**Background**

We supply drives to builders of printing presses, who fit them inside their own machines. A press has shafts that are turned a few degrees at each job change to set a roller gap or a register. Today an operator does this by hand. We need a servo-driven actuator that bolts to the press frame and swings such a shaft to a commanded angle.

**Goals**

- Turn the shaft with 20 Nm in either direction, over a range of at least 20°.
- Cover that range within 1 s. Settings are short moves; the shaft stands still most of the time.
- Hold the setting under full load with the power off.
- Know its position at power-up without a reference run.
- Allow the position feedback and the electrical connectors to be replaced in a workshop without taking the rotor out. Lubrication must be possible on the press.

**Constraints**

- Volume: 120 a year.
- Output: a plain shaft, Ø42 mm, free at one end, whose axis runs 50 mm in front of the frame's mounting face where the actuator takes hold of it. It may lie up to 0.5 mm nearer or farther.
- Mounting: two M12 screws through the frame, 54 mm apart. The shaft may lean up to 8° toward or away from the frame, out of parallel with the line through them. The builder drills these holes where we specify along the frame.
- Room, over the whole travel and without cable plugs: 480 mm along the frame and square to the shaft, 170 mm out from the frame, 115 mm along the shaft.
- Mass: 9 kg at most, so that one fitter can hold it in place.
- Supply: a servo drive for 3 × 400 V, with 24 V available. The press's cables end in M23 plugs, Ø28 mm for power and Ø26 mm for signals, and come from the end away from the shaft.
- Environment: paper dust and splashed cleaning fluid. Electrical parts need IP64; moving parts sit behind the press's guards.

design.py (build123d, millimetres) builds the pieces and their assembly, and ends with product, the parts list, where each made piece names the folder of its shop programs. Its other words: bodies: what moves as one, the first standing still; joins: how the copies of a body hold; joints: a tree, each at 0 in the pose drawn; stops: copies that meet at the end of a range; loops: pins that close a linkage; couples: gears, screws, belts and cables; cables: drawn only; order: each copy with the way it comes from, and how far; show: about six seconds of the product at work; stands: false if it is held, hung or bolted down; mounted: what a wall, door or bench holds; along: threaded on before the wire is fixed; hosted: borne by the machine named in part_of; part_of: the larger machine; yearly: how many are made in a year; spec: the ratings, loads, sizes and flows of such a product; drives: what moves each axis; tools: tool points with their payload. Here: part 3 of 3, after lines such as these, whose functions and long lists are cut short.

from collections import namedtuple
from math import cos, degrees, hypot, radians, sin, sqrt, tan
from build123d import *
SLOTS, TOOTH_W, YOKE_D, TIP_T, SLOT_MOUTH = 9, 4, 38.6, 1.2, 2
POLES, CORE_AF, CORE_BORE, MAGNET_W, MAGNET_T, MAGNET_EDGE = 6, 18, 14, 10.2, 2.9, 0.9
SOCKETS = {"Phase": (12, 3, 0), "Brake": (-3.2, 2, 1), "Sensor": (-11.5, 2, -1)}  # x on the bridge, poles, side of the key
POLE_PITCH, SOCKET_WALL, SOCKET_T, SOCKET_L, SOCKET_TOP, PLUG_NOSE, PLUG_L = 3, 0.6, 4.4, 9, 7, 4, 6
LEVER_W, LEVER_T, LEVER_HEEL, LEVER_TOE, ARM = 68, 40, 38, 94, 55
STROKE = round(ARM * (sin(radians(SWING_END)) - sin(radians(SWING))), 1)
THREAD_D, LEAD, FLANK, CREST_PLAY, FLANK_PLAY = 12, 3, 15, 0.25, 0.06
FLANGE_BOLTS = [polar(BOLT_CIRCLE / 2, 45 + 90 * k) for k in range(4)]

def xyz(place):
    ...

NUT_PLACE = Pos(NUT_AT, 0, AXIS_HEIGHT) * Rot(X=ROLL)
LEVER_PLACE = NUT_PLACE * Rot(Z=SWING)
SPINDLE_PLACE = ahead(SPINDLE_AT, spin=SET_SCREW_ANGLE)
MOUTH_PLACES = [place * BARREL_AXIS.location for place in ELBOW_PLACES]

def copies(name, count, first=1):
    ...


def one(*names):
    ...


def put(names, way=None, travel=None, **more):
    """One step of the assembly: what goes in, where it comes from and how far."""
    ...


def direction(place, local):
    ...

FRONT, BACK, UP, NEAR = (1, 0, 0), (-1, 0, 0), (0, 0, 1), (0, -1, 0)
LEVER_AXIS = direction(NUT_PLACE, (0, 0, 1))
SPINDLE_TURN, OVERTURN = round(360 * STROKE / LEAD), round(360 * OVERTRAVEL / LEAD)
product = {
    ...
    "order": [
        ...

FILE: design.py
        {"group": "rotor", "steps": [
            put("Motor shaft"), put("Rotor core", BACK, 100), *(put([magnet], FRONT if k < POLES else BACK, 30) for k, magnet in enumerate(copies("Rotor magnet", 2 * POLES))),
            put("Bandage", in_place="wound"), put("Brake armature", BACK, 40), put("Brake shim", BACK, 15), put("@end shield", BACK, 35), put("Tail circlip", BACK, 10), put("Lead guard", FRONT, 120)]},
        {"group": "stator", "steps": [
            put("Stator housing"), put([*one("Stator stack", "Slot insulation"), *copies("Coil", SLOTS)], FRONT, 85), put("Thermistor", BACK, 50), put("Register liner", BACK, 35),
            put("Coil board", BACK, 40), put("Housing O-ring", BACK, 5)]},
        *({"group": f"{kind.lower()} connector", "steps": [
            put([f"Connector foot-{k}", f"Connector body-{k}", f"Connector sleeve-{k}"]), put(f"{kind} insert", direction(place, (0, 0, 1)), 30),
            put([f"Mouth O-ring-{k}"], direction(place, (0, 0, 1)), 20), put([f"Foot O-ring-{k}"], (0, 0, -1), 5)]} for k, kind, place in zip((1, 2), ("Power", "Signal"), MOUTH_PLACES)),
        {"group": "rear housing", "steps": [
            put("Rear housing"), put("@power connector", UP, 10), put("@signal connector", UP, 10),
            put([f"Connector screw-{k}" for k in (2, 3, 6, 7)], UP, 45), put([f"Connector screw-{k}" for k in (1, 4, 5, 8)], path=[[0, 0, 8.2], [5, 0, 0], [0, 0, 30]]),
            put(one(*(f"{kind} socket" for kind in SOCKETS)), BACK, 20)]},
        {"group": "flange", "steps": [put("Motor flange"), put("Flange O-ring", BACK, 10), put("Wave spring", BACK, 15)]},
        {"group": "cover", "steps": [put("Rear cover"), put("Cover O-ring", FRONT, 10)]},
        {"group": "motor", "steps": [
            put("@stator"), put("@rotor", BACK, 135), put(one("Front outer ring", "Front inner ring"), FRONT, 40), put("Shaft circlip", FRONT, 30),
            put("@flange", FRONT, 40), put(copies("Flange screw", 4), FRONT, 20), put("Lip seal", FRONT, 25), put("Key", (0, 1, 0), 10),
            put(one("Encoder body", "Encoder shaft"), BACK, 15), put("Encoder centre screw", BACK, 55), put(copies("Encoder leg screw", 2), BACK, 45),
            put("@rear housing", BACK, 50), put(copies("Tie screw", 4), BACK, 80), put("Encoder plug", BACK, 35), put("Earth lug", BACK, 15), put("Earth screw", BACK, 20),
            put(one(*(f"{kind} plug" for kind in SOCKETS)), path=[[0, 0, -PLUG_NOSE - 0.2], [-20, 0, 0]]), put("@cover", BACK, 15), put(copies("Cover screw", 4), BACK, 20)]},
        {"group": "rod end", "steps": [put(one("Rod end", "Rod end ball")), put("Bush", FRONT, 30), put("Jam nut", (0, 1, 0), 55)]},
        {"group": "collar", "steps": [put("Collar"), put(["Shim-2"], BACK, 15), put(["Thrust housing washer-2", "Thrust shaft washer-2"], BACK, 15)]},
        {"group": "spindle", "steps": [put("Spindle"), put("@collar", BACK, 95), put("Set screw", direction(SPINDLE_PLACE, (1, 0, 0)), 12)]},
        {"group": "lock nut", "steps": [put("Lock nut"), put("Shim", FRONT, 15), put(one("Thrust housing washer", "Thrust shaft washer"), FRONT, 15)]},
        *({"group": f"stud {k}", "steps": [put([f"Plate stud-{k}"]), put([f"Stud nut-{k}"], FRONT, 40)]} for k in (1, 2)),
        {"group": "coupling", "steps": [put([*copies("Coupling hub", 2), "Coupling disc-1"])]},
        {"group": "lever", "steps": [
            put("Lever"), put("Trunnion nut", LEVER_AXIS, 55), put("Nut circlip", LEVER_AXIS, 10), put(["Nut circlip-2"], [-v for v in LEVER_AXIS], 10),
            put("Clamp screw", direction(LEVER_PLACE, (-1, 0, 0)), 60)]},
        put("Anchor block"), put(copies("Plate dowel", 2), BACK, 15), put("@rod end", NEAR, 45), put("@spindle", FRONT, 80), put("@lock nut", BACK, 45), put("Plate", BACK, 40),
        put("@stud 1", BACK, 40), put("@stud 2", BACK, 40), put(["Key-2"], direction(SPINDLE_PLACE, (1, 0, 0)), 10), put("@coupling", BACK, 20),
        put(copies("Hub screw", 2, 3), direction(SPINDLE_PLACE, (-1, 0, 0)), 20), put("Coupling housing", BACK, 55), put(copies("Plate screw", 4), FRONT, 45), put("@motor", BACK, 30),
        *(put([f"Motor screw-{k + 1}"], path=[[-17, 0, 0], [0, -x, y]]) for k, (x, y) in enumerate(FLANGE_BOLTS)),
        put(copies("Hub screw", 2), NEAR, 40), put("@lever", FRONT, 75, lead=LEAD, at=xyz(NUT_PLACE)), put("Stop washer", FRONT, 15), put("Stop screw", FRONT, 25),
    ],
    "show": [{"move": {"motor": -SPINDLE_TURN}, "seconds": 2.5}, {"move": {"motor": -1200}, "seconds": 1.5}, {"move": {"motor": -1600}, "seconds": 0.8}, {"move": {"motor": 0}, "seconds": 1.5}],
    "tools": [{"on": "Lever-1", "at": xyz(LEVER_PLACE * Pos(0, ARM)), "payload_kg": 0}],  # the machine's shaft takes a torque, and no weight
    "spec": {
        "grams": 7500,
        "volts": 400, "watts": 310, "ip": 64,  # the motor's ratings; the screw runs open and greased, behind the machine's guards
        "work": [{"drive": "motor", "by": "motor", "out": "travel", "travel": STROKE, "newtons": 440, "rated": 600}],
        "loads": [{"joint": "output", "newton_metres": 20}, {"on": "Trunnion nut-1", "newtons": 440, "way": list(FRONT), "at": xyz(NUT_PLACE)}],
    },
}
